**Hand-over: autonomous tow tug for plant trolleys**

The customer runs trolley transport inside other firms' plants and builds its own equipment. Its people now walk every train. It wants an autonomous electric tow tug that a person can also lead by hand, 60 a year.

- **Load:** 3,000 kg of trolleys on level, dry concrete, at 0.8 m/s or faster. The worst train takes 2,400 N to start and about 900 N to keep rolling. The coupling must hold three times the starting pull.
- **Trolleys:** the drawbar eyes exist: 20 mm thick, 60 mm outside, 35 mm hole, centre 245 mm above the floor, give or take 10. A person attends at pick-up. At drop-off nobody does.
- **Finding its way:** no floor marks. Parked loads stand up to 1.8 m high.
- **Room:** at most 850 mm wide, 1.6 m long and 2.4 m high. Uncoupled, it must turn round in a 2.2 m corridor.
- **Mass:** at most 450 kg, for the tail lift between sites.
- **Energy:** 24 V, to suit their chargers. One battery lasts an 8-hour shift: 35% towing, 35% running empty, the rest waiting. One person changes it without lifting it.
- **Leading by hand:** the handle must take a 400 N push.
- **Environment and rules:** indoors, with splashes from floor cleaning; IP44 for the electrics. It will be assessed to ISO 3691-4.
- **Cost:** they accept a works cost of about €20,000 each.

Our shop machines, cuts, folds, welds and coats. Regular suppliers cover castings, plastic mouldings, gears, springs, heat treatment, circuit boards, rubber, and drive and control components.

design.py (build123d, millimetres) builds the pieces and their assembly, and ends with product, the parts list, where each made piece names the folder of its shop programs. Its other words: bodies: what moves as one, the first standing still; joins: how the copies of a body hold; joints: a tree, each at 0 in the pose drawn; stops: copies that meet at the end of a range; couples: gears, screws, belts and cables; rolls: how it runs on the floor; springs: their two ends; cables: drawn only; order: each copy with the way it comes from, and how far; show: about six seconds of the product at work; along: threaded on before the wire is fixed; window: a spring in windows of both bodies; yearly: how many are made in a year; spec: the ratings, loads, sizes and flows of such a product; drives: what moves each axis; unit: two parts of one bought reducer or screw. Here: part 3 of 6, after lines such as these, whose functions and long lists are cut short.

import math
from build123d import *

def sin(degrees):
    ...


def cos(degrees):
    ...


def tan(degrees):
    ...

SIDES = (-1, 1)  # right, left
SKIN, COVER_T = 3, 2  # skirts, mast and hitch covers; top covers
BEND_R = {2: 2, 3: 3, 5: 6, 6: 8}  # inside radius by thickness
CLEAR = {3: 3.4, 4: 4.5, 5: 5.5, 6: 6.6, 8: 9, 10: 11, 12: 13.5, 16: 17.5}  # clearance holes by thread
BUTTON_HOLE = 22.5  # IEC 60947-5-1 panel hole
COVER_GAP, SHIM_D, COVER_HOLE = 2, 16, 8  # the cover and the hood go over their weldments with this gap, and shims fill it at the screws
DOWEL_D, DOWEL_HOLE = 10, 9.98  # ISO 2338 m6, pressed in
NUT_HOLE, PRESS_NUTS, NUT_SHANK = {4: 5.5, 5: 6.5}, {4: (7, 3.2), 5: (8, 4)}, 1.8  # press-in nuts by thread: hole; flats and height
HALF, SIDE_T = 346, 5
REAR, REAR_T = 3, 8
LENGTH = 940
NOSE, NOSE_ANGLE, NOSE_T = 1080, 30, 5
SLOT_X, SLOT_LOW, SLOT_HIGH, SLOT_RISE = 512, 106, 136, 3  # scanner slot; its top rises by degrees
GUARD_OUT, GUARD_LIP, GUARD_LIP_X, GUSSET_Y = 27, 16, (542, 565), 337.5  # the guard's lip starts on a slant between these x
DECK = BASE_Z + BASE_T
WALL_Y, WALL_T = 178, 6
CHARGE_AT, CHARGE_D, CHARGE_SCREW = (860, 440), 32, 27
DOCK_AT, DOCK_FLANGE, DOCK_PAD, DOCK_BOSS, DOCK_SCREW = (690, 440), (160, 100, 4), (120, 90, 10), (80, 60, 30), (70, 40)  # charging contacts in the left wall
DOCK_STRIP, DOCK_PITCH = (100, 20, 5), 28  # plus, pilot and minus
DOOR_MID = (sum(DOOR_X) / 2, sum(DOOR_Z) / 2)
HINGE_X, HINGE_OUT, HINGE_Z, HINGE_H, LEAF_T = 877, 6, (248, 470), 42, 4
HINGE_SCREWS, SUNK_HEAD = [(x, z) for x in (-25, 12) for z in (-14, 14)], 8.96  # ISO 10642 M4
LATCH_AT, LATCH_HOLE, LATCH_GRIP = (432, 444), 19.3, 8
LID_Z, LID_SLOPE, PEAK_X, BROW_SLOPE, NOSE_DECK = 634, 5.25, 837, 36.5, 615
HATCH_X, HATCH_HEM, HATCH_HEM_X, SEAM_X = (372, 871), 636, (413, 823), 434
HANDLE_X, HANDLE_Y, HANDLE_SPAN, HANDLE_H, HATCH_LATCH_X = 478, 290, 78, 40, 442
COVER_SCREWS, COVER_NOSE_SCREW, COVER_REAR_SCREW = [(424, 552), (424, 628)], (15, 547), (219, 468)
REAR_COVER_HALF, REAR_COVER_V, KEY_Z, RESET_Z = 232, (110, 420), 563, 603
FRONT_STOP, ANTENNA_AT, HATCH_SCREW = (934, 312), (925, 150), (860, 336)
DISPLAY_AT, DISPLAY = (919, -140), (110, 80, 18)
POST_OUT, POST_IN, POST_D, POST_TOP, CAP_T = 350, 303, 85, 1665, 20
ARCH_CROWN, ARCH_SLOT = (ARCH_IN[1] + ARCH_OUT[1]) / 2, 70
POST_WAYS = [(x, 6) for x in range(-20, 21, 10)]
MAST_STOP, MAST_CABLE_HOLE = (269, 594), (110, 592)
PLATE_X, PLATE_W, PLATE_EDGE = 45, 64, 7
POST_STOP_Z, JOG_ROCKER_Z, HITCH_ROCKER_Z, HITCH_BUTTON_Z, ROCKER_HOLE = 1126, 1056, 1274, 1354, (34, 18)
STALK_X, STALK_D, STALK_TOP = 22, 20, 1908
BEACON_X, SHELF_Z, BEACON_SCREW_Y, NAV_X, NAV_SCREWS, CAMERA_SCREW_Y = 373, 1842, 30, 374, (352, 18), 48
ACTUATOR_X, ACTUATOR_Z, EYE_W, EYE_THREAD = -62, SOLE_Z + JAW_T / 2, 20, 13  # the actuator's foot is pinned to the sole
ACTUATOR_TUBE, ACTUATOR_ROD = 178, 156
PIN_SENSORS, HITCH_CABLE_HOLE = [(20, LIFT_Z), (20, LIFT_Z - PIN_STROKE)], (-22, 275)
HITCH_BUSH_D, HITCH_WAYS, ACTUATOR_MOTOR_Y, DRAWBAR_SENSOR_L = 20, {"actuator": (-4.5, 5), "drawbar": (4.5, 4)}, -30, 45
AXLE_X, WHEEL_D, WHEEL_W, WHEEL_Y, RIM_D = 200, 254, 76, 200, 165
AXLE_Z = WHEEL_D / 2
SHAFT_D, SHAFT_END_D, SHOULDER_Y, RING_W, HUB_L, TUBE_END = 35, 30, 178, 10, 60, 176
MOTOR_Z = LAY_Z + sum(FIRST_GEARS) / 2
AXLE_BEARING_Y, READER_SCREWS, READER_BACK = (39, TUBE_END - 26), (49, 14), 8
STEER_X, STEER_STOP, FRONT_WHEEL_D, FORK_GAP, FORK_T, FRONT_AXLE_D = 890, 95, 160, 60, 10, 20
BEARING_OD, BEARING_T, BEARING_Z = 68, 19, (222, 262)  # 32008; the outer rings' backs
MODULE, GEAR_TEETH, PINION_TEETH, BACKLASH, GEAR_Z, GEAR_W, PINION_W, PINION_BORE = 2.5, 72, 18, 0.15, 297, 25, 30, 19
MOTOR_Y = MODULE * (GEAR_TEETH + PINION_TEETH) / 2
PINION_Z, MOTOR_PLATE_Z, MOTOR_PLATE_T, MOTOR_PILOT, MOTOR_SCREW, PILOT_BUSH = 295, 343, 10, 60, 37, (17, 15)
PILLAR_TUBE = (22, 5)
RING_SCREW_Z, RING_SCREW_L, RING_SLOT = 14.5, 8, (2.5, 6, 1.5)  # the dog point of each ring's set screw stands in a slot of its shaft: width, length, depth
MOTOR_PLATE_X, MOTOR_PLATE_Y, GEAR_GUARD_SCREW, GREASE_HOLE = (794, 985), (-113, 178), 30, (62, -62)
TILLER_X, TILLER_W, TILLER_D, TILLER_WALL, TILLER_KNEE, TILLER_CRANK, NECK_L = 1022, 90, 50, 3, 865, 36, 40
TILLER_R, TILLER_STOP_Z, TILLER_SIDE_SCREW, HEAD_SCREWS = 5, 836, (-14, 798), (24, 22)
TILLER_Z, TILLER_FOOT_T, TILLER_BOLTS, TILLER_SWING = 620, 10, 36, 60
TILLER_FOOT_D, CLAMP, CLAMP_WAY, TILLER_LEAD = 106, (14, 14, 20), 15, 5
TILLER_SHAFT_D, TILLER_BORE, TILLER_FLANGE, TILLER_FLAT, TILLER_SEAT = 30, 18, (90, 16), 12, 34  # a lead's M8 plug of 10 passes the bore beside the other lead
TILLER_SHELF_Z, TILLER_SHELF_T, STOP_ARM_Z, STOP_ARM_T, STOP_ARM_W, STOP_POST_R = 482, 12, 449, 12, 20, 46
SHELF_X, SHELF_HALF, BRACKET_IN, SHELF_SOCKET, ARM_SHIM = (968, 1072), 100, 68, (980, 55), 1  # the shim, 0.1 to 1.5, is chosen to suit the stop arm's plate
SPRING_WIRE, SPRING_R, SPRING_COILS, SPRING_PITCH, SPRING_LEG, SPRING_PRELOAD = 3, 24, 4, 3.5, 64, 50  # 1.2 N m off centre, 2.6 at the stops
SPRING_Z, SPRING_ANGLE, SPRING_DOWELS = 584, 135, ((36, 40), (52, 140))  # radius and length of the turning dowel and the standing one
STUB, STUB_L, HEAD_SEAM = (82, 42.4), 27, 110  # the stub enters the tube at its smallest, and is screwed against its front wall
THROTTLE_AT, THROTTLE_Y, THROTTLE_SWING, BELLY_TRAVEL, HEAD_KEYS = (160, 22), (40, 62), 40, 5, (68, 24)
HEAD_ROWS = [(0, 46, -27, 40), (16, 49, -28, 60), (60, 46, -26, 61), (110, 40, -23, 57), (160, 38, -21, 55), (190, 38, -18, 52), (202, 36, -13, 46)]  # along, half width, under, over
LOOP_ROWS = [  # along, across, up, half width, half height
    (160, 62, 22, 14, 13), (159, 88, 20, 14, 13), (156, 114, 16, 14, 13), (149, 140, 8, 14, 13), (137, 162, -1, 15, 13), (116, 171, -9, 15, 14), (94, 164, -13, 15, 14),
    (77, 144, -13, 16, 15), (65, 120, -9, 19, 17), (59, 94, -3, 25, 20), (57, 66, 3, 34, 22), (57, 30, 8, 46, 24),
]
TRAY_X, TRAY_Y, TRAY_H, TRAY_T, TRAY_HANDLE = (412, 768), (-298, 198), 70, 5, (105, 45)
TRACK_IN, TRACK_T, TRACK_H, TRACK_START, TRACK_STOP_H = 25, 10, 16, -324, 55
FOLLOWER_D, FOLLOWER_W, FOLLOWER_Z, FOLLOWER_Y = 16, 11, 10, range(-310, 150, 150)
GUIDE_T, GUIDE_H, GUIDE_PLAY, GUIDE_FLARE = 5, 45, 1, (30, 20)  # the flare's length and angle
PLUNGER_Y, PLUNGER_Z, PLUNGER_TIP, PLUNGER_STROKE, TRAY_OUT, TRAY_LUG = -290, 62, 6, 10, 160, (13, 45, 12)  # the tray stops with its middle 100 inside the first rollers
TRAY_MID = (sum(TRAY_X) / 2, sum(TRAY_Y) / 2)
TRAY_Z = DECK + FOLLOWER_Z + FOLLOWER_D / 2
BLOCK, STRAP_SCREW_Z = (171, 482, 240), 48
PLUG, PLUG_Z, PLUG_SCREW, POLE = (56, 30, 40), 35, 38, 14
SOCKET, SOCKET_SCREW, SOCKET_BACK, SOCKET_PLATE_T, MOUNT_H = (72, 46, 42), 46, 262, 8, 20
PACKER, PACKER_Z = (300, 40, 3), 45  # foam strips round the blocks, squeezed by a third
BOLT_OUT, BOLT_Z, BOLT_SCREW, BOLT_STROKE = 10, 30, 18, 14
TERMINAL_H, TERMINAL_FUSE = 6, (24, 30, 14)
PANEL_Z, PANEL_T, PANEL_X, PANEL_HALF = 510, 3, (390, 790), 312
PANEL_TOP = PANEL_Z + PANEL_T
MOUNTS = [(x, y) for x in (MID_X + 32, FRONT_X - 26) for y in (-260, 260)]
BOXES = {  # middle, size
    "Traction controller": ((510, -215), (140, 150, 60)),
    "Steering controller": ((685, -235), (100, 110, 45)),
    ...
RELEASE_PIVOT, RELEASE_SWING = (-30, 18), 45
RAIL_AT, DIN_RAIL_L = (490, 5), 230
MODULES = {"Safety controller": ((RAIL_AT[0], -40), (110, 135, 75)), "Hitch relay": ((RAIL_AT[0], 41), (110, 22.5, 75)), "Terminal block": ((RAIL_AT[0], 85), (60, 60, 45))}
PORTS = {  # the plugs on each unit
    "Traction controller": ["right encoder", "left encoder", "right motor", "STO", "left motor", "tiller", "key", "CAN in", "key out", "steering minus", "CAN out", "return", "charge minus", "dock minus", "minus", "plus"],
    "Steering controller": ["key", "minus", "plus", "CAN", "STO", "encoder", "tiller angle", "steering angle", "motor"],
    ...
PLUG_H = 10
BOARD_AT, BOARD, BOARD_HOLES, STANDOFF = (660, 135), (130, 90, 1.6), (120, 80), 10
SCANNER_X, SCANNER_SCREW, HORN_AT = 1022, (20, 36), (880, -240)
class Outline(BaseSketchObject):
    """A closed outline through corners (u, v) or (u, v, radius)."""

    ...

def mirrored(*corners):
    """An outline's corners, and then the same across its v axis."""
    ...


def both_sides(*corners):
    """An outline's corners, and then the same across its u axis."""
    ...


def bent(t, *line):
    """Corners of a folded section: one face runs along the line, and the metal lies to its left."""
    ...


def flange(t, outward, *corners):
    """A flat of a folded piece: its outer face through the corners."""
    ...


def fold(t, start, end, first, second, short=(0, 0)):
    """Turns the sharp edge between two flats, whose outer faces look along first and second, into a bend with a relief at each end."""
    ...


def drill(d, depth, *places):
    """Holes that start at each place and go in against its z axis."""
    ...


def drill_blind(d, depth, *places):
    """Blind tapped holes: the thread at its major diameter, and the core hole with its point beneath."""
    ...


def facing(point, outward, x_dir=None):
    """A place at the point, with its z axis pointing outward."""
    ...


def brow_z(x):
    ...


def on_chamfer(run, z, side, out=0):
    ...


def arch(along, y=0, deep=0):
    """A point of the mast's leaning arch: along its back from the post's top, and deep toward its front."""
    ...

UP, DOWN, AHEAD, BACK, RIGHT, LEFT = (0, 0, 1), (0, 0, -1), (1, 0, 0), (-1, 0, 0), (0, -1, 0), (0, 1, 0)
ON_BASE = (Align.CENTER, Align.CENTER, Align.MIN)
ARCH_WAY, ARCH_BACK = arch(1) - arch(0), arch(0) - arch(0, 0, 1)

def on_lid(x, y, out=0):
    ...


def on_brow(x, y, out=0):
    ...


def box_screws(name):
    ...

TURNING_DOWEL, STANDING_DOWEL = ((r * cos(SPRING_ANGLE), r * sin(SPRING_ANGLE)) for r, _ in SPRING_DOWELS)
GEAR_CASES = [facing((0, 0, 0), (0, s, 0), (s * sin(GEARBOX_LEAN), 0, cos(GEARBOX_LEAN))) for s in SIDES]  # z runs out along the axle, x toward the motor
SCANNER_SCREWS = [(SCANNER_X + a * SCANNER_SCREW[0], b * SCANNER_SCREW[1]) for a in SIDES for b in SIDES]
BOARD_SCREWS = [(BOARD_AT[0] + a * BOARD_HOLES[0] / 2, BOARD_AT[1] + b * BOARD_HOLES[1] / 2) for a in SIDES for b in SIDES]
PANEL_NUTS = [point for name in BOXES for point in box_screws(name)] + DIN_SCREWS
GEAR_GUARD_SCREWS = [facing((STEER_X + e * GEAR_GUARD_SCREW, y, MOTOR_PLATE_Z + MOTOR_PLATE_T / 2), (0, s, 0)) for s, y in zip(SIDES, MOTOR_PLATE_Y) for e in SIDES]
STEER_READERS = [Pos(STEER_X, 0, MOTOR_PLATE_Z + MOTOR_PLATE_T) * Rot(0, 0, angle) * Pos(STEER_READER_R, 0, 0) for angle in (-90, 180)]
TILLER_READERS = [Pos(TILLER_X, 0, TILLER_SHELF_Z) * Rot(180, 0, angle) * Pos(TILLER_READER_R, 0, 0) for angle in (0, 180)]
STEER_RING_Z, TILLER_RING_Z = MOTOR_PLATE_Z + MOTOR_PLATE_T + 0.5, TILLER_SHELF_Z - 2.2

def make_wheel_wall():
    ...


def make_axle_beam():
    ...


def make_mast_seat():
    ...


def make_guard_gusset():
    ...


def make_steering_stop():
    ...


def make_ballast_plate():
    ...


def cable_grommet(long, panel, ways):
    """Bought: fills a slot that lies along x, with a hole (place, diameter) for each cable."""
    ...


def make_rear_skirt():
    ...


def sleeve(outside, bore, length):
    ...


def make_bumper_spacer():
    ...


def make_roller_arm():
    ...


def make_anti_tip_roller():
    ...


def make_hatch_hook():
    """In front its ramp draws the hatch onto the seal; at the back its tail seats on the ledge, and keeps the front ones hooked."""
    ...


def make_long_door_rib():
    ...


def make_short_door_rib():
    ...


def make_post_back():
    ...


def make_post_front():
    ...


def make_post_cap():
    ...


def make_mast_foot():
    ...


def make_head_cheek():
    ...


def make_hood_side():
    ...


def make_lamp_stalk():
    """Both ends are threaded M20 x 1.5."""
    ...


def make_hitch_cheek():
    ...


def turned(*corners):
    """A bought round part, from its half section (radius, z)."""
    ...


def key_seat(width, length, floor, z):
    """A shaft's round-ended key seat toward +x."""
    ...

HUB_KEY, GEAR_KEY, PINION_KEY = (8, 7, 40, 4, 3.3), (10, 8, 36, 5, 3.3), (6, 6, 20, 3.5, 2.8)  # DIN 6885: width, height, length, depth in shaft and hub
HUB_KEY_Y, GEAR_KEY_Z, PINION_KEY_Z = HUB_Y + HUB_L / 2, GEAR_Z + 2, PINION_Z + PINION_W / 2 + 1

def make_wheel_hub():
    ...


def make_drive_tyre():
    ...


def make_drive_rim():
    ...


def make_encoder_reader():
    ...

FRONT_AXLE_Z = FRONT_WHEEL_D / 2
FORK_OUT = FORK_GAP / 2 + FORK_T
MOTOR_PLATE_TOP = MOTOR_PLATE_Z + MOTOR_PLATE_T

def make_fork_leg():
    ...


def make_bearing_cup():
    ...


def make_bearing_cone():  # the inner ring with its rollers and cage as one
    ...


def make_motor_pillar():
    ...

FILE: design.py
def make_gear_guard():
    """Closes the gears in, with the bulkhead behind them and the motor plate above."""
    (back, front), (right, left) = MOTOR_PLATE_X, MOTOR_PLATE_Y
    with BuildPart() as guard:
        with BuildSketch(Plane.XY.offset(DECK + 2)):
            Outline(*bent(COVER_T, (back, left), (front, left), (front, right), (back, right)))
        extrude(amount=MOTOR_PLATE_TOP + 4 - DECK - 2)
        drill(CLEAR[5], COVER_T, *[place * Pos(0, 0, COVER_T) for place in GEAR_GUARD_SCREWS])
    return guard.part


def make_steering_motor_case():
    with BuildPart() as case:
        with BuildSketch(Plane.XZ):
            Outline((12.55, -4), (MOTOR_PILOT / 2 - 0.5, -4), (MOTOR_PILOT / 2 - 0.02, -3.5), (MOTOR_PILOT / 2 - 0.02, 0), (40, 0), (40, 88), (36, 88), (36, 96), (43, 96), (43, 190, 4), (29, 190), (29, 212, 3), (0, 212), (0, 30), (12.55, 30))
        revolve(axis=Axis.Z)
        with BuildSketch():
            RectangleRounded(2 * MOTOR_SCREW + 18, 2 * MOTOR_SCREW + 18, 8)
            Circle(28, mode=Mode.SUBTRACT)
            with GridLocations(2 * MOTOR_SCREW, 2 * MOTOR_SCREW, 2, 2):
                Circle(CLEAR[8] / 2, mode=Mode.SUBTRACT)
        extrude(amount=10)
    return case.part


SHAFT_TIP = PINION_Z + 1 - MOTOR_PLATE_TOP


def make_steering_motor_shaft():
    collar = PINION_Z + PINION_W - MOTOR_PLATE_TOP
    with BuildPart() as shaft:
        with BuildSketch(Plane.XZ):
            Outline((0, SHAFT_TIP), (PINION_BORE / 2 - 0.5, SHAFT_TIP), (PINION_BORE / 2, SHAFT_TIP + 0.5), (PINION_BORE / 2, collar), (12.5, collar), (12.5, 29.9), (0, 29.9))
        revolve(axis=Axis.Z)
        key_seat(PINION_KEY[0], PINION_KEY[2], PINION_BORE / 2 - PINION_KEY[3], PINION_KEY_Z - MOTOR_PLATE_TOP)
        drill_blind(6, 16, facing((0, 0, SHAFT_TIP), DOWN))
    return shaft.part


AXLE_THREAD, AXLE_HEAD = (2 * FORK_OUT - 5, 2 * FORK_OUT + 25), (30, 8, 24)  # the head's diameter, height and flats


def make_front_axle():
    """z = 0 is the underside of the head; two flats take a spanner."""
    r, head, high = FRONT_AXLE_D / 2 - 0.02, AXLE_HEAD[0] / 2, AXLE_HEAD[1]
    with BuildPart() as axle:
        with BuildSketch(Plane.XZ):
            Outline((0, -high), (head - 1, -high), (head, 1 - high), (head, 0), (r, 0), (r, AXLE_THREAD[0] - 1), (r - 1, AXLE_THREAD[0]), (8, AXLE_THREAD[0]), (8, AXLE_THREAD[1] - 1.5), (6.5, AXLE_THREAD[1]), (0, AXLE_THREAD[1]))
        revolve(axis=Axis.Z)
        with Locations((0, 0, -high / 2)):
            with GridLocations(AXLE_HEAD[2] + 10, 0, 2, 1):
                Box(10, 40, high, mode=Mode.SUBTRACT)
    return axle.part


def make_front_tread():
    return turned((70, -25), (FRONT_AXLE_Z, -25, 4), (FRONT_AXLE_Z, 25, 4), (70, 25))


def make_front_wheel_centre():
    return turned(*both_sides((23.5, 29), (28.5, 29), (28.5, 3.1), (63.8, 3.1), (63.8, 25), (70, 25)))


def make_front_wheel_bearings():
    return turned(*both_sides((FRONT_AXLE_D / 2, 30), (14, 30), (14, 29), (23.45, 29), (23.45, 16), (13, 16)))


# Tiller


def tiller_section():
    with BuildSketch() as section:
        RectangleRounded(TILLER_D, TILLER_W, TILLER_R)
        RectangleRounded(TILLER_D - 2 * TILLER_WALL, TILLER_W - 2 * TILLER_WALL, TILLER_R - TILLER_WALL, mode=Mode.SUBTRACT)
    return section.sketch


POST_Z = TILLER_Z + TILLER_FOOT_T
POST_L = TILLER_KNEE - POST_Z


def make_tiller_post():
    with BuildPart() as post:
        extrude(tiller_section(), amount=POST_L + TILLER_D)
        split(bisect_by=Plane(Pos(0, 0, POST_L) * Rot(0, TILLER_CRANK / 2, 0)), keep=Keep.BOTTOM)
        drill(BUTTON_HOLE, TILLER_WALL, facing((-TILLER_D / 2, 0, TILLER_STOP_Z - POST_Z), BACK))
        drill(CLEAR[6], TILLER_WALL, *[facing((TILLER_SIDE_SCREW[0], s * TILLER_W / 2, TILLER_SIDE_SCREW[1] - POST_Z), (0, s, 0)) for s in SIDES])
    return post.part


def make_tiller_neck():
    with BuildPart() as neck:
        extrude(Pos(0, 0, NECK_L) * tiller_section(), amount=-NECK_L - TILLER_D)
        split(bisect_by=Plane(Rot(0, -TILLER_CRANK / 2, 0)), keep=Keep.TOP)
        drill(CLEAR[6], TILLER_WALL, *[facing((TILLER_D / 2, s * HEAD_SCREWS[1], HEAD_SCREWS[0]), AHEAD) for s in SIDES])
    return neck.part


def make_tiller_foot():
    with BuildPart() as foot:
        with BuildSketch():
            Circle(TILLER_FOOT_D / 2)
            Circle(22.3 / 2, mode=Mode.SUBTRACT)
            with GridLocations(2 * TILLER_BOLTS, 0, 2, 1):
                Circle(CLEAR[8] / 2, mode=Mode.SUBTRACT)
        extrude(amount=TILLER_FOOT_T)
    return foot.part


TILLER_GROOVE, CLIP_GROOVE = STOP_ARM_Z - ARM_SHIM - TILLER_Z, (28.6, 1.6)  # DIN 471
TILLER_END, FLAT_END, TILLER_SLOT_Z = TILLER_GROOVE - 6, STOP_ARM_Z + STOP_ARM_T - TILLER_Z, TILLER_RING_Z - RING_SCREW_Z - TILLER_Z


def make_tiller_shaft():
    r, bore, (flange_d, flange_t) = TILLER_SHAFT_D / 2 - 0.03, TILLER_BORE / 2, TILLER_FLANGE
    with BuildPart() as shaft:
        with BuildSketch(Plane.XZ):
            floor, low = CLIP_GROOVE[0] / 2, TILLER_GROOVE - CLIP_GROOVE[1]
            groove = [(r, low), (floor, low), (floor, TILLER_GROOVE), (r, TILLER_GROOVE)]
            Outline((bore, TILLER_END), (r - 1, TILLER_END), (r, TILLER_END + 1), *groove, (r, -flange_t), (flange_d / 2, -flange_t), (flange_d / 2, -0.5), (flange_d / 2 - 0.5, 0), (11, 0), (11, 4.5), (10.5, 5), (bore, 5))
        revolve(axis=Axis.Z)
        with Locations(*[(s * (TILLER_FLAT + 5), 0, FLAT_END) for s in SIDES]):
            Box(10, 30, 20, align=(Align.CENTER, Align.CENTER, Align.MAX), mode=Mode.SUBTRACT)
        key_seat(*RING_SLOT[:2], TILLER_SHAFT_D / 2 - RING_SLOT[2], TILLER_SLOT_Z)
        drill(8, flange_t, *[Pos(s * TILLER_BOLTS, 0, 0) for s in SIDES])
        drill(DOWEL_HOLE, flange_t, Pos(*TURNING_DOWEL, 0))
    return shaft.part


SPRING_KNEE, SPRING_RISE = (DOWEL_D + SPRING_WIRE) / 2, Vector(0, math.tau * SPRING_R, SPRING_PITCH).normalized()


def make_centring_spring():  # its crossed legs pinch both dowels, and a turn either way winds it up
    top = Vector(0, 0, SPRING_COILS * SPRING_PITCH)
    with BuildPart() as spring:
        with BuildLine() as path:
            Helix(SPRING_PITCH, top.Z, SPRING_R)
            for s, end in zip(SIDES, (Vector(SPRING_R, 0, 0), Vector(SPRING_R, 0, 0) + top)):
                knee = TangentArc(end, end + Vector(SPRING_KNEE, 0, 0) + SPRING_RISE * (s * SPRING_KNEE), tangent=SPRING_RISE * s)
                Line(knee @ 1, knee @ 1 + Vector(SPRING_LEG - SPRING_R - SPRING_KNEE, 0, 0))
        wire = Wire(path.edges())
        sweep(Face(Wire.make_circle(SPRING_WIRE / 2, Plane(wire @ 0, z_dir=wire % 0))), path=wire)
    return spring.part


def make_tiller_socket():  # bought
    with BuildPart() as socket:
        add(hexagon(15, 4, shank=(12, TILLER_SHELF_T + 2)))
        Cylinder(4, 2 * TILLER_SHELF_T + 20)
    return socket.part


def make_tiller_stop_arm():
    with BuildPart() as arm:
        with BuildSketch():
            Circle(27)
            with Locations((-25, 0)):
                RectangleRounded(50, STOP_ARM_W, 3)
        extrude(amount=STOP_ARM_T)
        with BuildSketch():
            Circle(TILLER_SHAFT_D / 2 + 0.15)
            Rectangle(2 * TILLER_FLAT + 0.3, 40, mode=Mode.INTERSECT)
        extrude(amount=STOP_ARM_T, mode=Mode.SUBTRACT)
    return arm.part


def make_tiller_stop_post():
    return sleeve(PILLAR_TUBE[0], PILLAR_TUBE[0] - 2 * PILLAR_TUBE[1], TILLER_SHELF_Z - STOP_ARM_Z)


def make_cable_clamp():  # bought
    with BuildPart() as clamp:
        Box(*CLAMP, align=ON_BASE)
        drill(6, 9, facing((0, 0, 0), DOWN))
        drill(TILLER_LEAD, CLAMP[0], facing((CLAMP[0] / 2, 0, CLAMP_WAY), AHEAD))
    return clamp.part


def loop_grip():
    """The left grip, from the throttle round to the shoulder, with the horn key."""
    points = [Vector(row[:3]) for row in LOOP_ROWS]
    ways = [Vector(LEFT), *(after - before for before, after in zip(points, points[2:])), Vector(RIGHT)]
    with BuildPart() as grip:
        for point, heading, (*_, wide, high) in zip(points, ways, LOOP_ROWS):
            with BuildSketch(Plane(point, x_dir=heading.cross(Vector(UP)), z_dir=heading)):
                Ellipse(wide, high)
        loft()
        with BuildSketch(Plane.XY.offset(5)):
            with Locations((60, 70)):
                Ellipse(12, 16)
        extrude(amount=23)
        fillet(grip.faces().filter_by(Plane.XY).sort_by(Axis.Z)[-1].edges(), 2)
    return grip.part

def make_tiller_head():
    """Bought: a centre body, two loop grips and the stub that goes into the neck."""
    grip = loop_grip()
    with BuildPart() as head:
        for along, half, under, over in HEAD_ROWS:
            with BuildSketch(Plane.YZ.offset(along)):
                Outline(*mirrored((half, under, 10), (half - 2, over, 20)))
        loft()
        with BuildSketch(Plane.XY.offset(50)):
            with Locations((HEAD_KEYS[0], 0)):
                with GridLocations(0, HEAD_KEYS[1], 1, 2):
                    Ellipse(20, 9)  # the hitch's keys
        extrude(amount=13)
        drill(10.2, 2 * THROTTLE_Y[0], facing((THROTTLE_AT[0], THROTTLE_Y[0], THROTTLE_AT[1]), LEFT))
        drill(20.2, 20, facing((HEAD_ROWS[-1][0], 0, 18), AHEAD))
        with BuildSketch(Plane.YZ.offset(HEAD_SEAM)):
            Rectangle(200, 200)
            _, half, under, over = next(row for row in HEAD_ROWS if row[0] == HEAD_SEAM)
            Outline(*mirrored((half - 0.8, under + 0.8, 9.2), (half - 2.8, over - 0.8, 19.2)), mode=Mode.SUBTRACT)
        extrude(amount=1.2, mode=Mode.SUBTRACT)  # the seam between its two shells
        with BuildSketch(Plane.YZ):
            with Locations((0, TILLER_WALL - TILLER_D / 2)):
                RectangleRounded(*STUB, 4, align=(Align.CENTER, Align.MIN))
        extrude(amount=-STUB_L)
        chamfer(head.faces().sort_by(Axis.X)[0].edges(), 1.5)
        drill(6, 12, *[facing((HEAD_SCREWS[0] - NECK_L, s * HEAD_SCREWS[1], TILLER_WALL - TILLER_D / 2), DOWN) for s in SIDES])
        add([grip, grip.mirror(Plane.XZ)])
    return head.part


def make_throttle():
    """Two paddles on one shaft, which lies along y."""
    with BuildPart() as throttle:
        for s in SIDES:
            with BuildSketch(Plane.XZ.offset(s * sum(THROTTLE_Y) / 2)):
                Outline((-25, -20, 18), (-25, 22, 18), (14, 25, 25), (46, 30, 7), (44, 12, 6), (25, 5, 10), (22, -23, 18))
            extrude(amount=(THROTTLE_Y[1] - THROTTLE_Y[0]) / 2 - 0.1, both=True)
        fillet(throttle.edges().filter_by(Axis.Y, reverse=True), 4.5)
        Cylinder(5, 2 * THROTTLE_Y[0] + 2, rotation=(90, 0, 0))
    return throttle.part


def make_belly_button():
    start = HEAD_ROWS[-1][0] + BELLY_TRAVEL
    with BuildPart() as button:
        with BuildSketch(Plane.XZ):
            Outline((start, -18), (start + 12, -15, 12), (start + 21, 17, 60), (start + 12, 48, 12), (start, 50))
        extrude(amount=35, both=True)
        fillet([edge for edge in button.edges().filter_by(Axis.Y, reverse=True) if edge.center().X > start + 1], 7)
        with Locations(facing((start + 1, 0, 18), BACK)):
            Cylinder(10, 21, align=ON_BASE)
    return button.part


# Battery and electrics


TRAY_W, TRAY_L = TRAY_X[1] - TRAY_X[0], TRAY_Y[1] - TRAY_Y[0]


def make_battery_tray():
    t, x, y, corner = TRAY_T, TRAY_W / 2, TRAY_L / 2, TRAY_T + BEND_R[TRAY_T] + 0.5
    with BuildPart() as tray:
        Box(TRAY_W, TRAY_L, t, align=ON_BASE)
        for s in SIDES:
            flange(t, (s, 0, 0), *both_sides((s * x, y - corner, 0), (s * x, y - corner, TRAY_H)))
            flange(t, (0, s, 0), *mirrored((x - corner, s * y, 0), (x - corner, s * y, TRAY_H)))
        for s in SIDES:
            fold(t, (s * x, -y, 0), (s * x, y, 0), DOWN, (s, 0, 0), short=(corner, corner))
            fold(t, (-x, s * y, 0), (x, s * y, 0), DOWN, (0, s, 0), short=(corner, corner))
        for s in SIDES:
            drill(5, t, facing((s * x, 0, STRAP_SCREW_Z), (s, 0, 0)), facing((s * PLUG_SCREW, y, PLUG_Z), LEFT), facing((s * BOLT_SCREW, -y, BOLT_Z), RIGHT))
    return tray.part


def make_battery_packer():
    with BuildPart() as packer:
        Box(*PACKER, align=ON_BASE)
    return packer.part


def make_battery_strap():
    x, top, low = TRAY_W / 2 + SKIN, TRAY_T + BLOCK[2] + SKIN, STRAP_SCREW_Z - 14
    with BuildPart() as strap:
        with BuildSketch(Plane.XZ):
            Outline(*bent(SKIN, (x, low), (x, top), (-x, top), (-x, low)))
        extrude(amount=20, both=True)
        with BuildSketch(Plane.YZ):
            with Locations((0, STRAP_SCREW_Z)):
                SlotCenterToCenter(6, CLEAR[5], rotation=90)  # it is pressed down on the blocks, then screwed tight
        extrude(amount=x, both=True, mode=Mode.SUBTRACT)
    return strap.part


def make_roller_track():
    """Carries four rollers; its raised end stops the tray, with the plug 2 short of the socket's floor."""
    home = TRAY_Y[1]
    with BuildPart() as track:
        with BuildSketch(Plane.YZ):
            Outline((TRACK_START, 0), (home + 35, 0), (home + 35, TRACK_H), (home + 12, TRACK_STOP_H), (home, TRACK_STOP_H), (home, TRACK_H, 3), (TRACK_START + 4, TRACK_H), (TRACK_START, TRACK_H - 4))
            with Locations(*[(y, FOLLOWER_Z) for y in FOLLOWER_Y]):
                Circle(6 / 2, mode=Mode.SUBTRACT)
        extrude(amount=TRACK_T / 2, both=True)
    return track.part


def make_tray_guide():
    """Its guiding face is x = 0, and its mouth flares toward the door."""
    (long, angle), knee = GUIDE_FLARE, TRAY_Y[0] + 2
    with BuildPart() as guide:
        with BuildSketch():
            Outline(*bent(GUIDE_T, (-long * sin(angle), knee - long * cos(angle)), (0, knee), (0, TRAY_Y[1])))
        extrude(amount=GUIDE_H / 2, both=True)
    return guide.part


def make_tray_lug():
    """Its square end meets the plunger on the way out; on the way in, its ramp lifts it."""
    high, long, t = TRAY_LUG
    with BuildPart() as lug:
        with BuildSketch():
            Outline((0, 0), (high, 0), (high, 8), (2, long), (0, long))
        extrude(amount=t / 2, both=True)
    return lug.part


def make_roller_stud():
    with BuildPart() as stud:
        add(turned((0, -TRACK_T), (3, -TRACK_T), (3, 0), (5.5, 0), (5.5, 0.6), (4, 0.6), (4, FOLLOWER_W + 0.7), (5.5, FOLLOWER_W + 0.7), (5.5, FOLLOWER_W + 1.3), (0, FOLLOWER_W + 1.3)))
        with BuildSketch(Plane.XY.offset(FOLLOWER_W + 1.3)):
            RegularPolygon(2, 6, major_radius=False)
        extrude(amount=-4, mode=Mode.SUBTRACT)
    return stud.part


PLUNGER_THREAD, PLUNGER_D = 33, 10


def make_plunger_body():
    with BuildPart() as body:
        add(hexagon(22, 10, shank=(20, PLUNGER_THREAD)))
        Hole(PLUNGER_D / 2 + 0.03)
    return body.part


def make_plunger_pin():
    r, tip = PLUNGER_D / 2, -PLUNGER_THREAD - PLUNGER_STROKE
    return turned((0, tip), (r - 0.8, tip), (r, tip + 0.8), (r, 10.3), (10, 10.3), (10, 21, 12), (16.5, 29, 3), (16.5, 36, 5), (8, 42.3, 15), (0, 42.3))


def make_spring_bolt_housing():
    """Its back lies on y = 0; the bolt runs along z."""
    with BuildPart() as housing:
        Box(2 * BOLT_SCREW + 14, 3, 44, align=(Align.CENTER, Align.MAX, Align.CENTER))
        with Locations((0, -BOLT_OUT, 0)):
            Box(20, 2 * BOLT_OUT, 44)
            Cylinder(6.6, BOLT_STROKE - 2, mode=Mode.SUBTRACT, align=(Align.CENTER, Align.CENTER, Align.MIN))
            Cylinder(6.6, 5, mode=Mode.SUBTRACT, align=(Align.CENTER, Align.CENTER, Align.MAX))
            Cylinder(5.05, 22, mode=Mode.SUBTRACT, align=(Align.CENTER, Align.CENTER, Align.MAX))
            Hole(3.05)
        drill(CLEAR[5], 3, *[facing((s * BOLT_SCREW, -3, 0), RIGHT) for s in SIDES])
    return housing.part


POST_AT = 205  # the battery's terminals, from its middle


def make_battery_block():
    with BuildPart() as block:
        Box(*BLOCK, align=ON_BASE)
        chamfer(block.edges(), 5)
        with Locations(*[(0, s * POST_AT, BLOCK[2]) for s in SIDES]):
            Cylinder(10, TERMINAL_H, align=ON_BASE)
        drill(8, 12, *[Pos(0, s * POST_AT, BLOCK[2] + TERMINAL_H) for s in SIDES])
    return block.part


def make_terminal_fuse():
    with BuildPart() as fuse:
        Box(*TERMINAL_FUSE, align=ON_BASE)
        Cylinder(8 / 2, 10, align=(Align.CENTER, Align.CENTER, Align.MAX))
    return fuse.part


def make_battery_plug():
    """The live half: its contacts lie at the bottom of two bores, where no finger or tool bridges them. z points away from the tray's wall."""
    with BuildPart() as plug:
        Box(*PLUG, align=ON_BASE)
        chamfer(plug.edges().group_by(Axis.Z)[-1], 3)
        Box(2 * PLUG_SCREW + 16, PLUG[1], 5, align=ON_BASE)
        with GridLocations(2 * PLUG_SCREW, 0, 2, 1):
            Hole(CLEAR[5] / 2)
        drill(10.1, 20, *[Pos(s * POLE, 0, PLUG[2]) for s in SIDES])
    return plug.part


def make_battery_socket():
    """Floats on two rubber mounts; its funnel takes the plug from 6 aside, before the pins enter. z points at the tray."""
    floor = SOCKET_BACK - TRAY_Y[1] - PLUG[2] - 2
    with BuildPart() as socket:
        Box(*SOCKET, align=ON_BASE)
        with Locations((0, 0, floor)):
            Box(PLUG[0] + 0.2, PLUG[1] + 0.2, SOCKET[2], align=ON_BASE, mode=Mode.SUBTRACT)
        chamfer(socket.faces().sort_by(Axis.Z)[-1].inner_wires()[0].edges(), 3)
        for s in SIDES:
            add(Pos(s * POLE, 0, floor) * turned((0, 0), (5, 0), (5, 13), (3.5, 15), (0, 15)))
        Box(2 * SOCKET_SCREW + 20, PLUG[1], 5, align=ON_BASE)
        with GridLocations(2 * SOCKET_SCREW, 0, 2, 1):
            Hole(CLEAR[6] / 2)
    return socket.part


def make_socket_plate():
    high = TRAY_Z + PLUG_Z - DECK
    with BuildPart() as plate:
        with BuildSketch(Plane.XZ):
            Outline(*mirrored((SOCKET_SCREW + 14, 0), (SOCKET_SCREW + 14, high + 14, 10)))
            with Locations(*[(s * SOCKET_SCREW, high) for s in SIDES]):
                Circle(6 / 2, mode=Mode.SUBTRACT)
        extrude(amount=-SOCKET_PLATE_T)
    return plate.part


def make_charge_socket():
    """z points out of the side plate; a sprung lid shuts it."""
    with BuildPart() as socket:
        with BuildSketch():
            RectangleRounded(2 * CHARGE_SCREW + 14, 44, 6)
            with GridLocations(2 * CHARGE_SCREW, 0, 2, 1):
                Circle(CLEAR[5] / 2, mode=Mode.SUBTRACT)
        extrude(amount=4)
        add(turned((0, -35), (CHARGE_D / 2, -35), (CHARGE_D / 2, 2), (19, 2), (19, 11), (20, 11), (20, 15, 2), (0, 15)))
        with Locations((0, -21, 9)):
            Box(16, 8, 12)
    return socket.part


def make_contact_strip():
    """Its foot is moulded into the carrier."""
    long, wide, high = DOCK_STRIP
    with BuildPart() as strip:
        Box(long, wide, high, align=ON_BASE)
        Box(long + 4, wide + 4, high / 2, align=ON_BASE)
    return strip.part


def make_contact_carrier():
    """z points out of the side plate. The charging station's sprung brushes ride up its bevels; the cables leave the boss inside."""
    strip = make_contact_strip()
    with BuildPart() as carrier:
        Box(*DOCK_PAD, align=ON_BASE)
        chamfer(carrier.edges().group_by(Axis.Z)[-1].filter_by(Axis.Y), 5)
        with BuildSketch():
            RectangleRounded(*DOCK_FLANGE[:2], 6)
            with GridLocations(2 * DOCK_SCREW[0], 2 * DOCK_SCREW[1], 2, 2):
                Circle(CLEAR[5] / 2, mode=Mode.SUBTRACT)
        extrude(amount=DOCK_FLANGE[2])
        with BuildSketch():
            RectangleRounded(*DOCK_BOSS[:2], 6)
        extrude(amount=-DOCK_BOSS[2])
        with Locations((0, 0, DOCK_PAD[2] - DOCK_STRIP[2])):
            with GridLocations(0, DOCK_PITCH, 1, 3):
                add(strip, mode=Mode.SUBTRACT)
    return carrier.part


def make_electrical_panel():
    with BuildPart() as panel:
        with BuildSketch(Plane.XZ):
            Outline(*bent(PANEL_T, (PANEL_X[0], 20), (PANEL_X[0], 0), (PANEL_X[1], 0), (PANEL_X[1], 20)))
        extrude(amount=PANEL_HALF, both=True)
        drill(CLEAR[6], PANEL_T, *[Pos(x, y, PANEL_T) for x, y in MOUNTS])
        drill(NUT_HOLE[5], PANEL_T, *[Pos(x, y, PANEL_T) for x, y in PANEL_NUTS])
        drill(3, PANEL_T, *[Pos(x, y, PANEL_T) for x, y in BOARD_SCREWS])
    return panel.part


def port_grid(long, wide, count):
    """Where a unit's plugs stand on its top: in one to three rows, or on a narrow one behind each other."""
    rows = count if wide < 30 else 1 if count < 4 else 2 if count < 17 else 3
    each = math.ceil(count / rows)
    return [((k // each - (rows - 1) / 2) * long / rows, (k % each - (each - 1) / 2) * (wide - 8) / each) for k in range(count)]


def electronics(name):
    """A bought unit with a flanged base, and its plugs on top."""
    (x, y), (long, wide, high) = BOXES[name]
    with BuildPart() as unit:
        Box(long, wide, high, align=ON_BASE)
        fillet(unit.edges().filter_by(Axis.Z), 5)
        if high > 40 and long > 60:
            with Locations((0, 0, high)):
                with GridLocations(8, 0, 4, 1):
                    Box(4, wide, 16, mode=Mode.SUBTRACT)  # cooling fins
        Box(long, wide + 28, 3, align=ON_BASE)
        with Locations(*[(a - x, b - y) for a, b in box_screws(name)]):
            Hole(CLEAR[5] / 2)
        with Locations(*[(a, b, high) for a, b in port_grid(long, wide, len(PORTS[name]))]):
            Cylinder(6.5, PLUG_H, align=ON_BASE)
    return unit.part


RELEASE_AXIS = facing((BOXES["Brake release"][1][0] / 2, *RELEASE_PIVOT), AHEAD, LEFT)


def make_brake_release():
    with BuildPart() as base:
        add(electronics("Brake release"))
        drill(10.1, 20, RELEASE_AXIS)
    return base.part


def make_release_lever():
    with BuildPart() as lever:
        with BuildSketch(Plane.XY.offset(0.2)):
            Outline(*both_sides((-11, 11, 10), (100, 7, 6)))
        extrude(amount=8)
        with Locations((0, 0, -19)):
            Cylinder(5, 20, align=ON_BASE)
    return lever.part


def make_din_rail():
    """EN 60715, 35 x 7.5."""
    with BuildPart() as rail:
        with BuildSketch(Plane.XZ):
            Outline(*mirrored((13.5, 0), (13.5, 6.5), (17.5, 6.5), (17.5, 7.5), (12.5, 7.5), (12.5, 1)))
        extrude(amount=DIN_RAIL_L / 2, both=True)
        with GridLocations(0, DIN_RAIL_L - 20, 1, 2):
            Hole(CLEAR[5] / 2)
    return rail.part


def rail_module(name):
    """A bought unit that snaps onto the DIN rail."""
    _, (long, wide, high) = MODULES[name]
    with BuildPart() as unit:
        with BuildSketch(Plane.XZ):
            Outline(*mirrored((17.55, 7.5), (17.55, 6.45), (16.9, 6.45), (17.6, 4), (19.5, 4), (19.5, 14), (21, 14), (21, 6), (long / 2, 6), (long / 2, high - 8), (long / 2 - 8, high)))
        extrude(amount=wide / 2, both=True)
        with Locations(*[(a, b, high) for a, b in port_grid(long, wide, len(PORTS[name]))]):
            Cylinder(4.5, PLUG_H, align=ON_BASE)
    return unit.part


def make_interface_board():
    with BuildPart() as board:
        with BuildSketch():
            RectangleRounded(BOARD[0], BOARD[1], 3)
            with GridLocations(*BOARD_HOLES, 2, 2):
                Circle(3.2 / 2, mode=Mode.SUBTRACT)
        extrude(amount=BOARD[2])
    return board.part


# Bought sensors, lamps and controls; z points out of the face that carries them


def make_safety_scanner():
    with BuildPart() as scanner:
        Box(100, 100, 52, align=ON_BASE)
        fillet(scanner.edges().filter_by(Axis.Z), 12)
        Cylinder(9, 18, align=(Align.CENTER, Align.CENTER, Align.MAX))
        drill(5, 10, *[facing((x - SCANNER_X, y, 0), DOWN) for x, y in SCANNER_SCREWS])
    return scanner.part


def make_navigation_scanner():
    with BuildPart() as scanner:
        with BuildSketch(Plane.XZ):
            Outline((0, 0), (36, 0), (36, 34, 2), (0, 34))
        revolve(axis=Axis.Z)
        drill(5, 8, *[facing((NAV_SCREWS[0] - NAV_X, s * NAV_SCREWS[1], 0), DOWN) for s in SIDES])
    return scanner.part


def make_obstacle_camera():
    with BuildPart() as camera:
        Box(2 * CAMERA_SCREW_Y + 16, 56, 40, align=(Align.CENTER, Align.CENTER, Align.MAX))
        fillet(camera.edges().filter_by(Axis.Z), 6)
        with GridLocations(36, 0, 2, 1):
            Cylinder(13, 2, align=ON_BASE)
        drill(5, 8, *[Pos(s * CAMERA_SCREW_Y, 0, 0) for s in SIDES])
    return camera.part


def make_lamp_base():
    with BuildPart() as base:
        with BuildSketch(Plane.XZ):
            Outline((STALK_D / 2, 0), (26, 0), (29, 4), (29, 36), (31.5, 36), (31.5, 41), (0, 41), (0, 18), (STALK_D / 2, 18))
        revolve(axis=Axis.Z)
        with PolarLocations(30, 8):
            Box(4, 5, 68, mode=Mode.SUBTRACT)
        with PolarLocations(22, 4, 22.5):
            Cylinder(3, 4, align=(Align.CENTER, Align.CENTER, Align.MAX))  # the heads of its own screws
    return base.part


def make_beacon_base():
    with BuildPart() as base:
        with BuildSketch(Plane.XZ):
            Outline((0, 0), (40, 0), (42, 19), (50, 20), (50, 28, 3), (0, 28))
        revolve(axis=Axis.Z)
        drill(5, 10, *[facing((0, s * BEACON_SCREW_Y, 0), DOWN) for s in SIDES])
    return base.part


def panel_unit(*above):  # a short-body type, in one piece with its gasket and contact block
    """A 22 mm panel fitting: its half section above the panel, its thread and contacts below."""
    return turned((0, -28), (9.5, -28), (9.5, -13), (11, -13), (11, 0), *above)


def make_display():
    long, wide, high = DISPLAY
    with BuildPart() as display:
        with BuildSketch():
            RectangleRounded(long, wide, 8)
        extrude(amount=high)
        fillet(display.edges().group_by(Axis.Z)[-1], 3)
        with Locations((0, 8, high)):
            Box(76, 46, 2, mode=Mode.SUBTRACT)
        with Locations((0, -26, high)):
            with GridLocations(20, 0, 4, 1):
                Box(14, 9, 2)
        add(panel_unit((0, 0)))
    return display.part


def make_key_switch():
    with BuildPart() as switch:
        add(panel_unit((14.5, 0), (14.5, 4), (12, 7), (0, 7)))
        with BuildSketch(Plane.XZ):
            Outline(*mirrored((4, 7), (4, 11), (11, 13, 3), (11, 28, 5)))
        extrude(amount=1.5, both=True)
    return switch.part


def barbed(long, wide, panel, deep):
    """The half section of a body that snaps into a hole in a panel."""
    return [(long / 2 - 0.1, 0), (long / 2 - 0.1, -panel), (long / 2 + 0.5, -panel), (long / 2 - 0.6, -deep), (long / 2 - wide, -deep), (long / 2 - wide, -0.5)]


def make_rocker_switch():
    long, wide = ROCKER_HOLE
    with BuildPart() as switch:
        with BuildSketch(Plane.XZ):
            Outline(*mirrored((long / 2 - 3.5, -22), (long / 2 - 3.5, -0.5), *barbed(long, 1.3, COVER_T, 10)[::-1]))
        extrude(amount=wide / 2 - 0.1, both=True)
        with BuildSketch():
            RectangleRounded(long + 7, wide + 4, 4)
        extrude(amount=2.5)
        with BuildSketch(Plane.XZ):
            Outline((-16, 2), (16, 2), (16, 7, 1.5), (0, 4.5, 20), (-16, 7, 1.5))
        extrude(amount=wide / 2 - 1, both=True)
    return switch.part


def make_hole_plug():
    with BuildPart() as plug:
        with BuildSketch(Plane.XZ):
            Outline((0, 0), (8.6, 0), *barbed(20, 1.4, SKIN, 8.7)[-2::-1], (12, 0), (12, 0.6), (6, 1.6), (0, 1.6))
        revolve(axis=Axis.Z)
        with PolarLocations(0, 3):
            Box(30, 2, 8.7, align=(Align.CENTER, Align.CENTER, Align.MAX), mode=Mode.SUBTRACT)
    return plug.part


def bow_handle(inserts):
    with BuildPart() as handle:
        with BuildLine(Plane.XZ) as path:
            FilletPolyline(*mirrored((HANDLE_SPAN / 2, 0), (HANDLE_SPAN / 2, HANDLE_H - 6)), radius=12)
        sweep(Face(Wire.make_circle(6, Plane((HANDLE_SPAN / 2, 0, 0)))), path=path.line)
        if inserts:
            drill(6, 12, *[facing((s * HANDLE_SPAN / 2, 0, 0), DOWN) for s in SIDES])
    return handle.part


def make_latch_handle():
    with BuildPart() as handle:
        with BuildSketch(Plane.XY.offset(4.1)):
            Outline(*mirrored((12, -12, 11), (12, 6, 20), (7, 36, 6)))
        extrude(amount=13)
        fillet(handle.edges().group_by(Axis.Z)[-1], 3)
        with Locations((0, 0, -LATCH_GRIP)):
            Cylinder(5.95, LATCH_GRIP + 5, align=ON_BASE)
            Box(8, 8, 3, align=(Align.CENTER, Align.CENTER, Align.MAX))
        drill(5, 10, facing((0, 0, -LATCH_GRIP - 3), DOWN))
    return handle.part


def make_latch_cam():
    """Its sides are ramps of 10 degrees, which draw the door in."""
    with BuildPart() as cam:
        with BuildSketch(Plane.XY.offset(-LATCH_GRIP - 1.4)) as full:
            Outline(*both_sides((10, 9, 8), (-42, 13, 4)))
        with BuildSketch(Plane.XY.offset(-LATCH_GRIP)):
            Outline(*both_sides((9, 8, 7), (-37, 4, 2)))
        loft(ruled=True)
        extrude(full.sketch, amount=-1.6)
        with Locations((0, 0, -LATCH_GRIP)):
            Box(8.05, 8.05, 10, mode=Mode.SUBTRACT)
    return cam.part


def hinge_leaf(reach, knuckles, screws):
    """Half of a hinge whose pin lies along y: the leaf reaches along x, and its knuckles are (middle, length)."""
    way = math.copysign(1, reach)
    with BuildPart() as leaf:
        with BuildSketch(Plane.XY.offset(-HINGE_OUT)):
            Outline(*both_sides((way * 6.5, HINGE_H / 2), (reach, HINGE_H / 2, 6)))
            for middle, length in knuckles:
                with Locations((way * 4, middle)):
                    Rectangle(8, length)
        extrude(amount=LEAF_T)
        with Locations(*[(x, y, LEAF_T - HINGE_OUT) for x, y in screws]):
            CounterSinkHole(CLEAR[4] / 2, SUNK_HEAD / 2, counter_sink_angle=90)
        for middle, length in knuckles:
            with Locations((0, middle, 0)):
                Cylinder(5, length, rotation=(90, 0, 0))
    return leaf.part


def make_hinge_door_leaf():
    with BuildPart() as leaf:
        add(hinge_leaf(-33, [(0, 17.8)], HINGE_SCREWS[:2]))
        Cylinder(2.55, HINGE_H, rotation=(90, 0, 0), mode=Mode.SUBTRACT)
    return leaf.part


def make_hinge_frame_leaf():
    with BuildPart() as leaf:
        add(hinge_leaf(18, [(-15, 12), (15, 12)], HINGE_SCREWS[2:]))
        Cylinder(2.5, HINGE_H, rotation=(90, 0, 0))
    return leaf.part


def make_actuator_housing():
    """About its rear pin, which lies along y; the rod points up."""
    with BuildPart() as housing:
        with Locations((0, 0, 2)):
            Box(20, EYE_W, 24)
        with BuildSketch(Plane.XY.offset(14)):
            with Locations((0, ACTUATOR_MOTOR_Y / 2)):
                SlotOverall(62, 32, rotation=90)
        extrude(amount=30)
        with Locations((0, 0, 44)):
            Cylinder(14, ACTUATOR_TUBE - 44, align=ON_BASE)
        with Locations((0, ACTUATOR_MOTOR_Y, 44)):
            Cylinder(15, 62, align=ON_BASE)
        with Locations((0, ACTUATOR_MOTOR_Y, 9)):
            Cylinder(6, 5, align=ON_BASE)  # the hand override
        with BuildSketch(Plane.XY.offset(9)):
            with Locations((0, ACTUATOR_MOTOR_Y)):
                RegularPolygon(3, 6, major_radius=False)
        extrude(amount=6, mode=Mode.SUBTRACT)
        drill(EYE_W + 0.1, ACTUATOR_TUBE - 45, Pos(0, 0, ACTUATOR_TUBE))
        Cylinder(4.05, EYE_W, rotation=(90, 0, 0), mode=Mode.SUBTRACT)
    return housing.part


def make_actuator_rod():
    """About its front pin."""
    with BuildPart() as rod:
        with Locations((0, 0, 9)):
            Cylinder(EYE_W / 2, ACTUATOR_ROD, align=(Align.CENTER, Align.CENTER, Align.MAX))
        Cylinder(4.05, EYE_W, rotation=(90, 0, 0), mode=Mode.SUBTRACT)
    return rod.part


# Standard fasteners


def cap_screw(d, length):
    """ISO 4762."""
    head, key = {3: (5.5, 2.5), 5: (8.5, 4), 6: (10, 5), 8: (13, 6), 10: (16, 8), 12: (18, 10), 16: (24, 14)}[d]
    with BuildPart() as screw:
        with BuildSketch(Plane.XZ):
            Outline((0, -length), (0.4 * d, -length), (d / 2, 0.1 * d - length), (d / 2, 0), (head / 2, 0), (head / 2, 0.9 * d), (head / 2 - 0.1 * d, d), (0, d))
        revolve(axis=Axis.Z)
        with BuildSketch(Plane.XY.offset(d)):
            RegularPolygon(key / 2, 6, major_radius=False)
        extrude(amount=-0.55 * d, mode=Mode.SUBTRACT)
    return screw.part


def button_screw(d, length, collar=0):
    """ISO 7380; with a collar, part 2."""
    head, key = {3: (5.7, 2), 5: (9.5, 3), 6: (10.5, 4), 8: (14, 5), 10: (17.5, 6)}[d]
    high = 0.55 * d
    with BuildPart() as screw:
        with BuildSketch(Plane.XZ):
            Outline((0, -length), (0.4 * d, -length), (d / 2, 0.1 * d - length), (d / 2, 0), (head / 2, 0), (head / 2, 0.3 * high), (0.36 * head, 0.75 * high), (0.2 * head + 0.3, high), (0, high))
        revolve(axis=Axis.Z)
        if collar:
            Cylinder(collar / 2, 0.2 * d, align=ON_BASE)
        with BuildSketch(Plane.XY.offset(high)):
            RegularPolygon(key / 2, 6, major_radius=False)
        extrude(amount=-0.6 * high, mode=Mode.SUBTRACT)
    return screw.part


def sunk_screw(length):
    """ISO 10642, M4: z = 0 is the top of its head."""
    with BuildPart() as screw:
        with BuildSketch(Plane.XZ):
            Outline((0, -length), (1.6, -length), (2, 0.4 - length), (2, 2 - SUNK_HEAD / 2), (SUNK_HEAD / 2, 0), (0, 0))
        revolve(axis=Axis.Z)
        with BuildSketch():
            RegularPolygon(2.5 / 2, 6, major_radius=False)
        extrude(amount=-1.5, mode=Mode.SUBTRACT)
    return screw.part


def dog_screw(length):
    """ISO 4028, M4: z = 0 is its top."""
    with BuildPart() as screw:
        with BuildSketch(Plane.XZ):
            Outline((0, -length), (1.2, -length), (1.2, 2 - length), (1.6, 2 - length), (2, 2.4 - length), (2, 0), (0, 0))
        revolve(axis=Axis.Z)
        with BuildSketch():
            RegularPolygon(2 / 2, 6, major_radius=False)
        extrude(amount=-2.5, mode=Mode.SUBTRACT)
    return screw.part


def press_nut(d):
    """Stands on the sheet's far face; its knurled shank is pressed into the hole."""
    flats, high = PRESS_NUTS[d]
    with BuildPart() as nut:
        add(hexagon(flats, high, shank=(NUT_HOLE[d] + 0.08, NUT_SHANK)))
        Hole(d / 2)
    return nut.part


def hexagon(flats, high, bore=0, shank=None, collar=None):
    """A nut; with shank (d, length) a bolt or standoff; with collar (d, height) a nylon-insert nut."""
    with BuildPart() as part:
        with BuildSketch():
            RegularPolygon(flats / 2, 6, major_radius=False)
        extrude(amount=high)
        if shank:
            Cylinder(shank[0] / 2, shank[1], align=(Align.CENTER, Align.CENTER, Align.MAX))
        if collar:
            Cylinder(collar[0] / 2, collar[1], align=ON_BASE)
        if bore:
            with Locations((0, 0, 4 if shank else 0)):
                Cylinder(bore / 2, 100, align=ON_BASE, mode=Mode.SUBTRACT)
    return part.part


def shoulder_screw(d, length, thread, thread_l, head, head_h):
    """ISO 7379: z = 0 is the shoulder's end."""
    with BuildPart() as screw:
        add(turned((0, -thread_l), (thread / 2, -thread_l), (thread / 2, 0), (d / 2 - 0.02, 0), (d / 2 - 0.02, length), (head / 2, length), (head / 2, length + head_h), (0, length + head_h)))
        with BuildSketch(Plane.XY.offset(length + head_h)):
            RegularPolygon(d / 4, 6, major_radius=False)
        extrude(amount=-0.6 * head_h, mode=Mode.SUBTRACT)
    return screw.part


def dowel(length):
    """ISO 2338."""
    r = DOWEL_D / 2
    return turned((0, 0), (r - 1, 0), (r, 1), (r, length - 1), (r - 1, length), (0, length))


def parallel_key(width, high, length, *_):
    """DIN 6885 A: lies along z, with its underside at x = 0."""
    with BuildPart() as key:
        with BuildSketch(Plane.YZ):
            SlotOverall(length, width, rotation=90)
        extrude(amount=high)
    return key.part


def slotted_nut(outside, bore, high):
    with BuildPart() as nut:
        add(sleeve(outside, bore, high))
        with PolarLocations(outside / 2, 4):
            Box(4, 5, 2 * high, mode=Mode.SUBTRACT)
    return nut.part


def make_circlip():
    """DIN 471, 30 x 1.5; its gap is at -y."""
    with BuildPart() as clip:
        with BuildSketch():
            with Locations((0, 0.7)):
                Circle(17.1)
            with Locations((0, -16.5)):
                RectangleRounded(12.2, 5.5, 1)
                Rectangle(4.2, 10, mode=Mode.SUBTRACT)
                with GridLocations(8.2, 0, 2, 1):
                    Circle(1, mode=Mode.SUBTRACT)
            Circle(CLIP_GROOVE[0] / 2, mode=Mode.SUBTRACT)
        extrude(amount=1.5)
    return clip.part


# Places that several copies share
DOOR = facing((DOOR_MID[0], -HALF, DOOR_MID[1]), RIGHT, AHEAD)
DOOR_LATCH, HATCH_LATCH = facing((LATCH_AT[0], -HALF, LATCH_AT[1]), RIGHT, AHEAD), on_lid(HATCH_LATCH_X, 0)
HINGES = [facing((HINGE_X, -HALF - HINGE_OUT, z), RIGHT, AHEAD) for z in HINGE_Z]
AXLES = [facing((AXLE_X, 0, AXLE_Z), (0, s, 0), AHEAD) for s in SIDES]
CASES = [Pos(AXLE_X, 0, AXLE_Z) * case for case in GEAR_CASES]
MOTORS = [facing((case * Pos(MOTOR_Z, 0, 0)).position, (0, -s, 0), UP) for s, case in zip(SIDES, CASES)]  # z runs away from each one's gear case
STEER, STEER_MOTOR = Pos(STEER_X, 0, 0), Pos(STEER_X, MOTOR_Y, 0)
FRONT_WHEEL = facing((STEER_X, 0, FRONT_AXLE_Z), LEFT, AHEAD)
TILLER, TRAY = Pos(TILLER_X, 0, 0), Pos(*TRAY_MID, TRAY_Z)
TRAY_BOLT = Pos(TRAY_MID[0], TRAY_Y[0], TRAY_Z + BOLT_Z)
TRACK_X = [TRAY_MID[0] + s * (TRAY_W / 2 - TRACK_IN) for s in SIDES]
FOLLOWERS = [facing((x - s * TRACK_T / 2, y, DECK + FOLLOWER_Z), (-s, 0, 0)) for s, x in zip(SIDES, TRACK_X) for y in FOLLOWER_Y]
PLUNGER = facing((TRAY_X[1] + PLUNGER_TIP + PLUNGER_STROKE + PLUNGER_THREAD, PLUNGER_Y, TRAY_Z + PLUNGER_Z), AHEAD)
SOCKET_PLACE = facing((TRAY_MID[0], SOCKET_BACK, TRAY_Z + PLUG_Z), RIGHT, AHEAD)
CHARGE = facing((CHARGE_AT[0], HALF, CHARGE_AT[1]), LEFT, AHEAD)
DOCK = facing((DOCK_AT[0], HALF, DOCK_AT[1]), LEFT, AHEAD)
RELEASE_LEVER = Pos(*BOXES["Brake release"][0], PANEL_TOP) * RELEASE_AXIS
SPRING = TILLER * Pos(0, 0, SPRING_Z + SPRING_WIRE / 2) * Rot(0, 0, SPRING_ANGLE)
BROW_EDGE = Pos(HATCH_X[1] - 1, 0, brow_z(HATCH_X[1] - 1)) * Rot(0, BROW_SLOPE, 0)
COVER_SEATS = [  # where the cover's screws enter the chassis
    *[facing((x, s * HALF, z), (0, s, 0)) for s in SIDES for x, z in COVER_SCREWS],
    *[facing((REAR, s * COVER_REAR_SCREW[0], COVER_REAR_SCREW[1]), BACK) for s in SIDES],
    *[on_chamfer(*COVER_NOSE_SCREW, s) for s in SIDES],
]
GUARD = Pos(SLOT_X, 0, SLOT_HIGH) * Rot(0, -SLOT_RISE, 0)
GUSSET_X = LENGTH + (HALF - GUSSET_Y + SIDE_T / 2) * tan(NOSE_ANGLE)
ARCH = Plane(origin=arch(0), x_dir=RIGHT, z_dir=ARCH_BACK).location
FLIPS, HALF_TURNS = [Rot(180, 0, 0), Rot()], [Rot(0, 0, 180), Rot()]  # for the right and the left side
PLATE_Y = -POST_OUT - COVER_T
ROLLER_Y = WALL_Y + WALL_T
STOP_BUTTONS = [  # place, panel thickness
    *[(facing((0, s * MAST_STOP[0], MAST_STOP[1]), BACK), SKIN) for s in SIDES],
    (facing((PLATE_X, PLATE_Y, POST_STOP_Z), RIGHT), COVER_T),
    *[(on_brow(FRONT_STOP[0], s * FRONT_STOP[1]), COVER_T) for s in SIDES],
    (facing((TILLER_X - TILLER_D / 2, 0, TILLER_STOP_Z), BACK), TILLER_WALL),
]
HITCH_BUTTON, ANTENNA = facing((PLATE_X, PLATE_Y, HITCH_BUTTON_Z), RIGHT), on_brow(*ANTENNA_AT)
KEY_SWITCH, RESET_BUTTON = (facing((REAR - COVER_GAP - COVER_T, 0, z), BACK, UP) for z in (KEY_Z, RESET_Z))
PANEL_FITTINGS = STOP_BUTTONS + [(place, COVER_T) for place in (HITCH_BUTTON, KEY_SWITCH, RESET_BUTTON, ANTENNA, on_brow(*DISPLAY_AT))]
SENSORS = [facing((ACTUATOR_X + 24, y, z), BACK) for y, z in PIN_SENSORS]
CLAMPS = [facing((TILLER_X + TILLER_SIDE_SCREW[0], s * (TILLER_W / 2 - TILLER_WALL), TILLER_SIDE_SCREW[1]), (0, -s, 0), UP) for s in SIDES]
BLOCK_X, TERMINAL_Z = [TRAY_MID[0] + s * BLOCK[0] / 2 for s in SIDES], TRAY_Z + TRAY_T + BLOCK[2] + TERMINAL_H
SENSOR_L = 65
READERS = [*[axle * Pos(READER_SCREWS[0], 0, TUBE_END) for axle in AXLES], *STEER_READERS, *TILLER_READERS]
STEER_RING, TILLER_RING = STEER * Pos(0, 0, STEER_RING_Z), TILLER * Pos(0, 0, TILLER_RING_Z) * Rot(180, 0, 0)
STEER_BEARINGS = [STEER * Pos(0, 0, BEARING_Z[0]) * Rot(180, 0, 0), STEER * Pos(0, 0, BEARING_Z[1])]

if __name__ == "__main__":
    wall, beam, seat, gusset, stop = make_wheel_wall(), make_axle_beam(), make_mast_seat(), make_guard_gusset(), make_steering_stop()
    ballast, rear_skirt, spacer, roller_arm, roller = make_ballast_plate(), make_rear_skirt(), make_bumper_spacer(), make_roller_arm(), make_anti_tip_roller()

    long_rib, short_rib, door_leaf, frame_leaf, handle = make_long_door_rib(), make_short_door_rib(), make_hinge_door_leaf(), make_hinge_frame_leaf(), bow_handle(inserts=True)
    post_back, post_front, post_cap, foot, cheek, stalk, hood_side = make_post_back(), make_post_front(), make_post_cap(), make_mast_foot(), make_head_cheek(), make_lamp_stalk(), make_hood_side()
    hitch_cheek, hub, tyre, rim, leg, pillar = make_hitch_cheek(), make_wheel_hub(), make_drive_tyre(), make_drive_rim(), make_fork_leg(), make_motor_pillar()
    track, block, reader, rocker, plug, lamp_base = make_roller_track(), make_battery_block(), make_encoder_reader(), make_rocker_switch(), make_hole_plug(), make_lamp_base()
    cup, cone, latch_handle, latch_cam = make_bearing_cup(), make_bearing_cone(), make_latch_handle(), make_latch_cam()
    latch_housing = turned((6, -7.8), (9.5, -7.8), (9.5, 0), (13, 0), (13, 2.5), (11.5, 4), (6, 4))
    stop_body = panel_unit((25, 0), (25, 1.5), (14.5, 1.5), (14.5, 4), (0, 4))
    stop_head = turned((0, 4), (14.5, 4), (14.5, 15), (20, 17, 1), (17.5, 31, 4), (0, 32))
    lamp_lens = turned((28, 0), (30, 0), (27.5, 30, 60), (20, 61, 9), (0, 62), (0, 60), (18.5, 59, 7), (25.5, 30, 58))
    tiller_bush = turned((15.04, -24), (16.5, -24), (17.04, -23), (17.04, 0), (21, 0), (21, 2), (15.04, 2))
    mount = turned((0, -18), (3, -18), (3, 0), (10, 0), (10, MOUNT_H), (3, MOUNT_H), (3, 14), (0, 14))
    hook, stop_post, clamp, tray_handle, post_grommet = make_hatch_hook(), make_tiller_stop_post(), make_cable_clamp(), bow_handle(inserts=False), cable_grommet(ARCH_SLOT, SKIN, POST_WAYS)
    packer, m4_nut, m5_nut, m4x8, m4x10 = make_battery_packer(), press_nut(4), press_nut(5), sunk_screw(8), sunk_screw(10)
    sensor = turned((0, 0), (6, 0), (6, -SENSOR_L), (0, -SENSOR_L))
    drawbar_sensor = turned((0, 0), (6, 0), (6, DRAWBAR_SENSOR_L), (0, DRAWBAR_SENSOR_L))
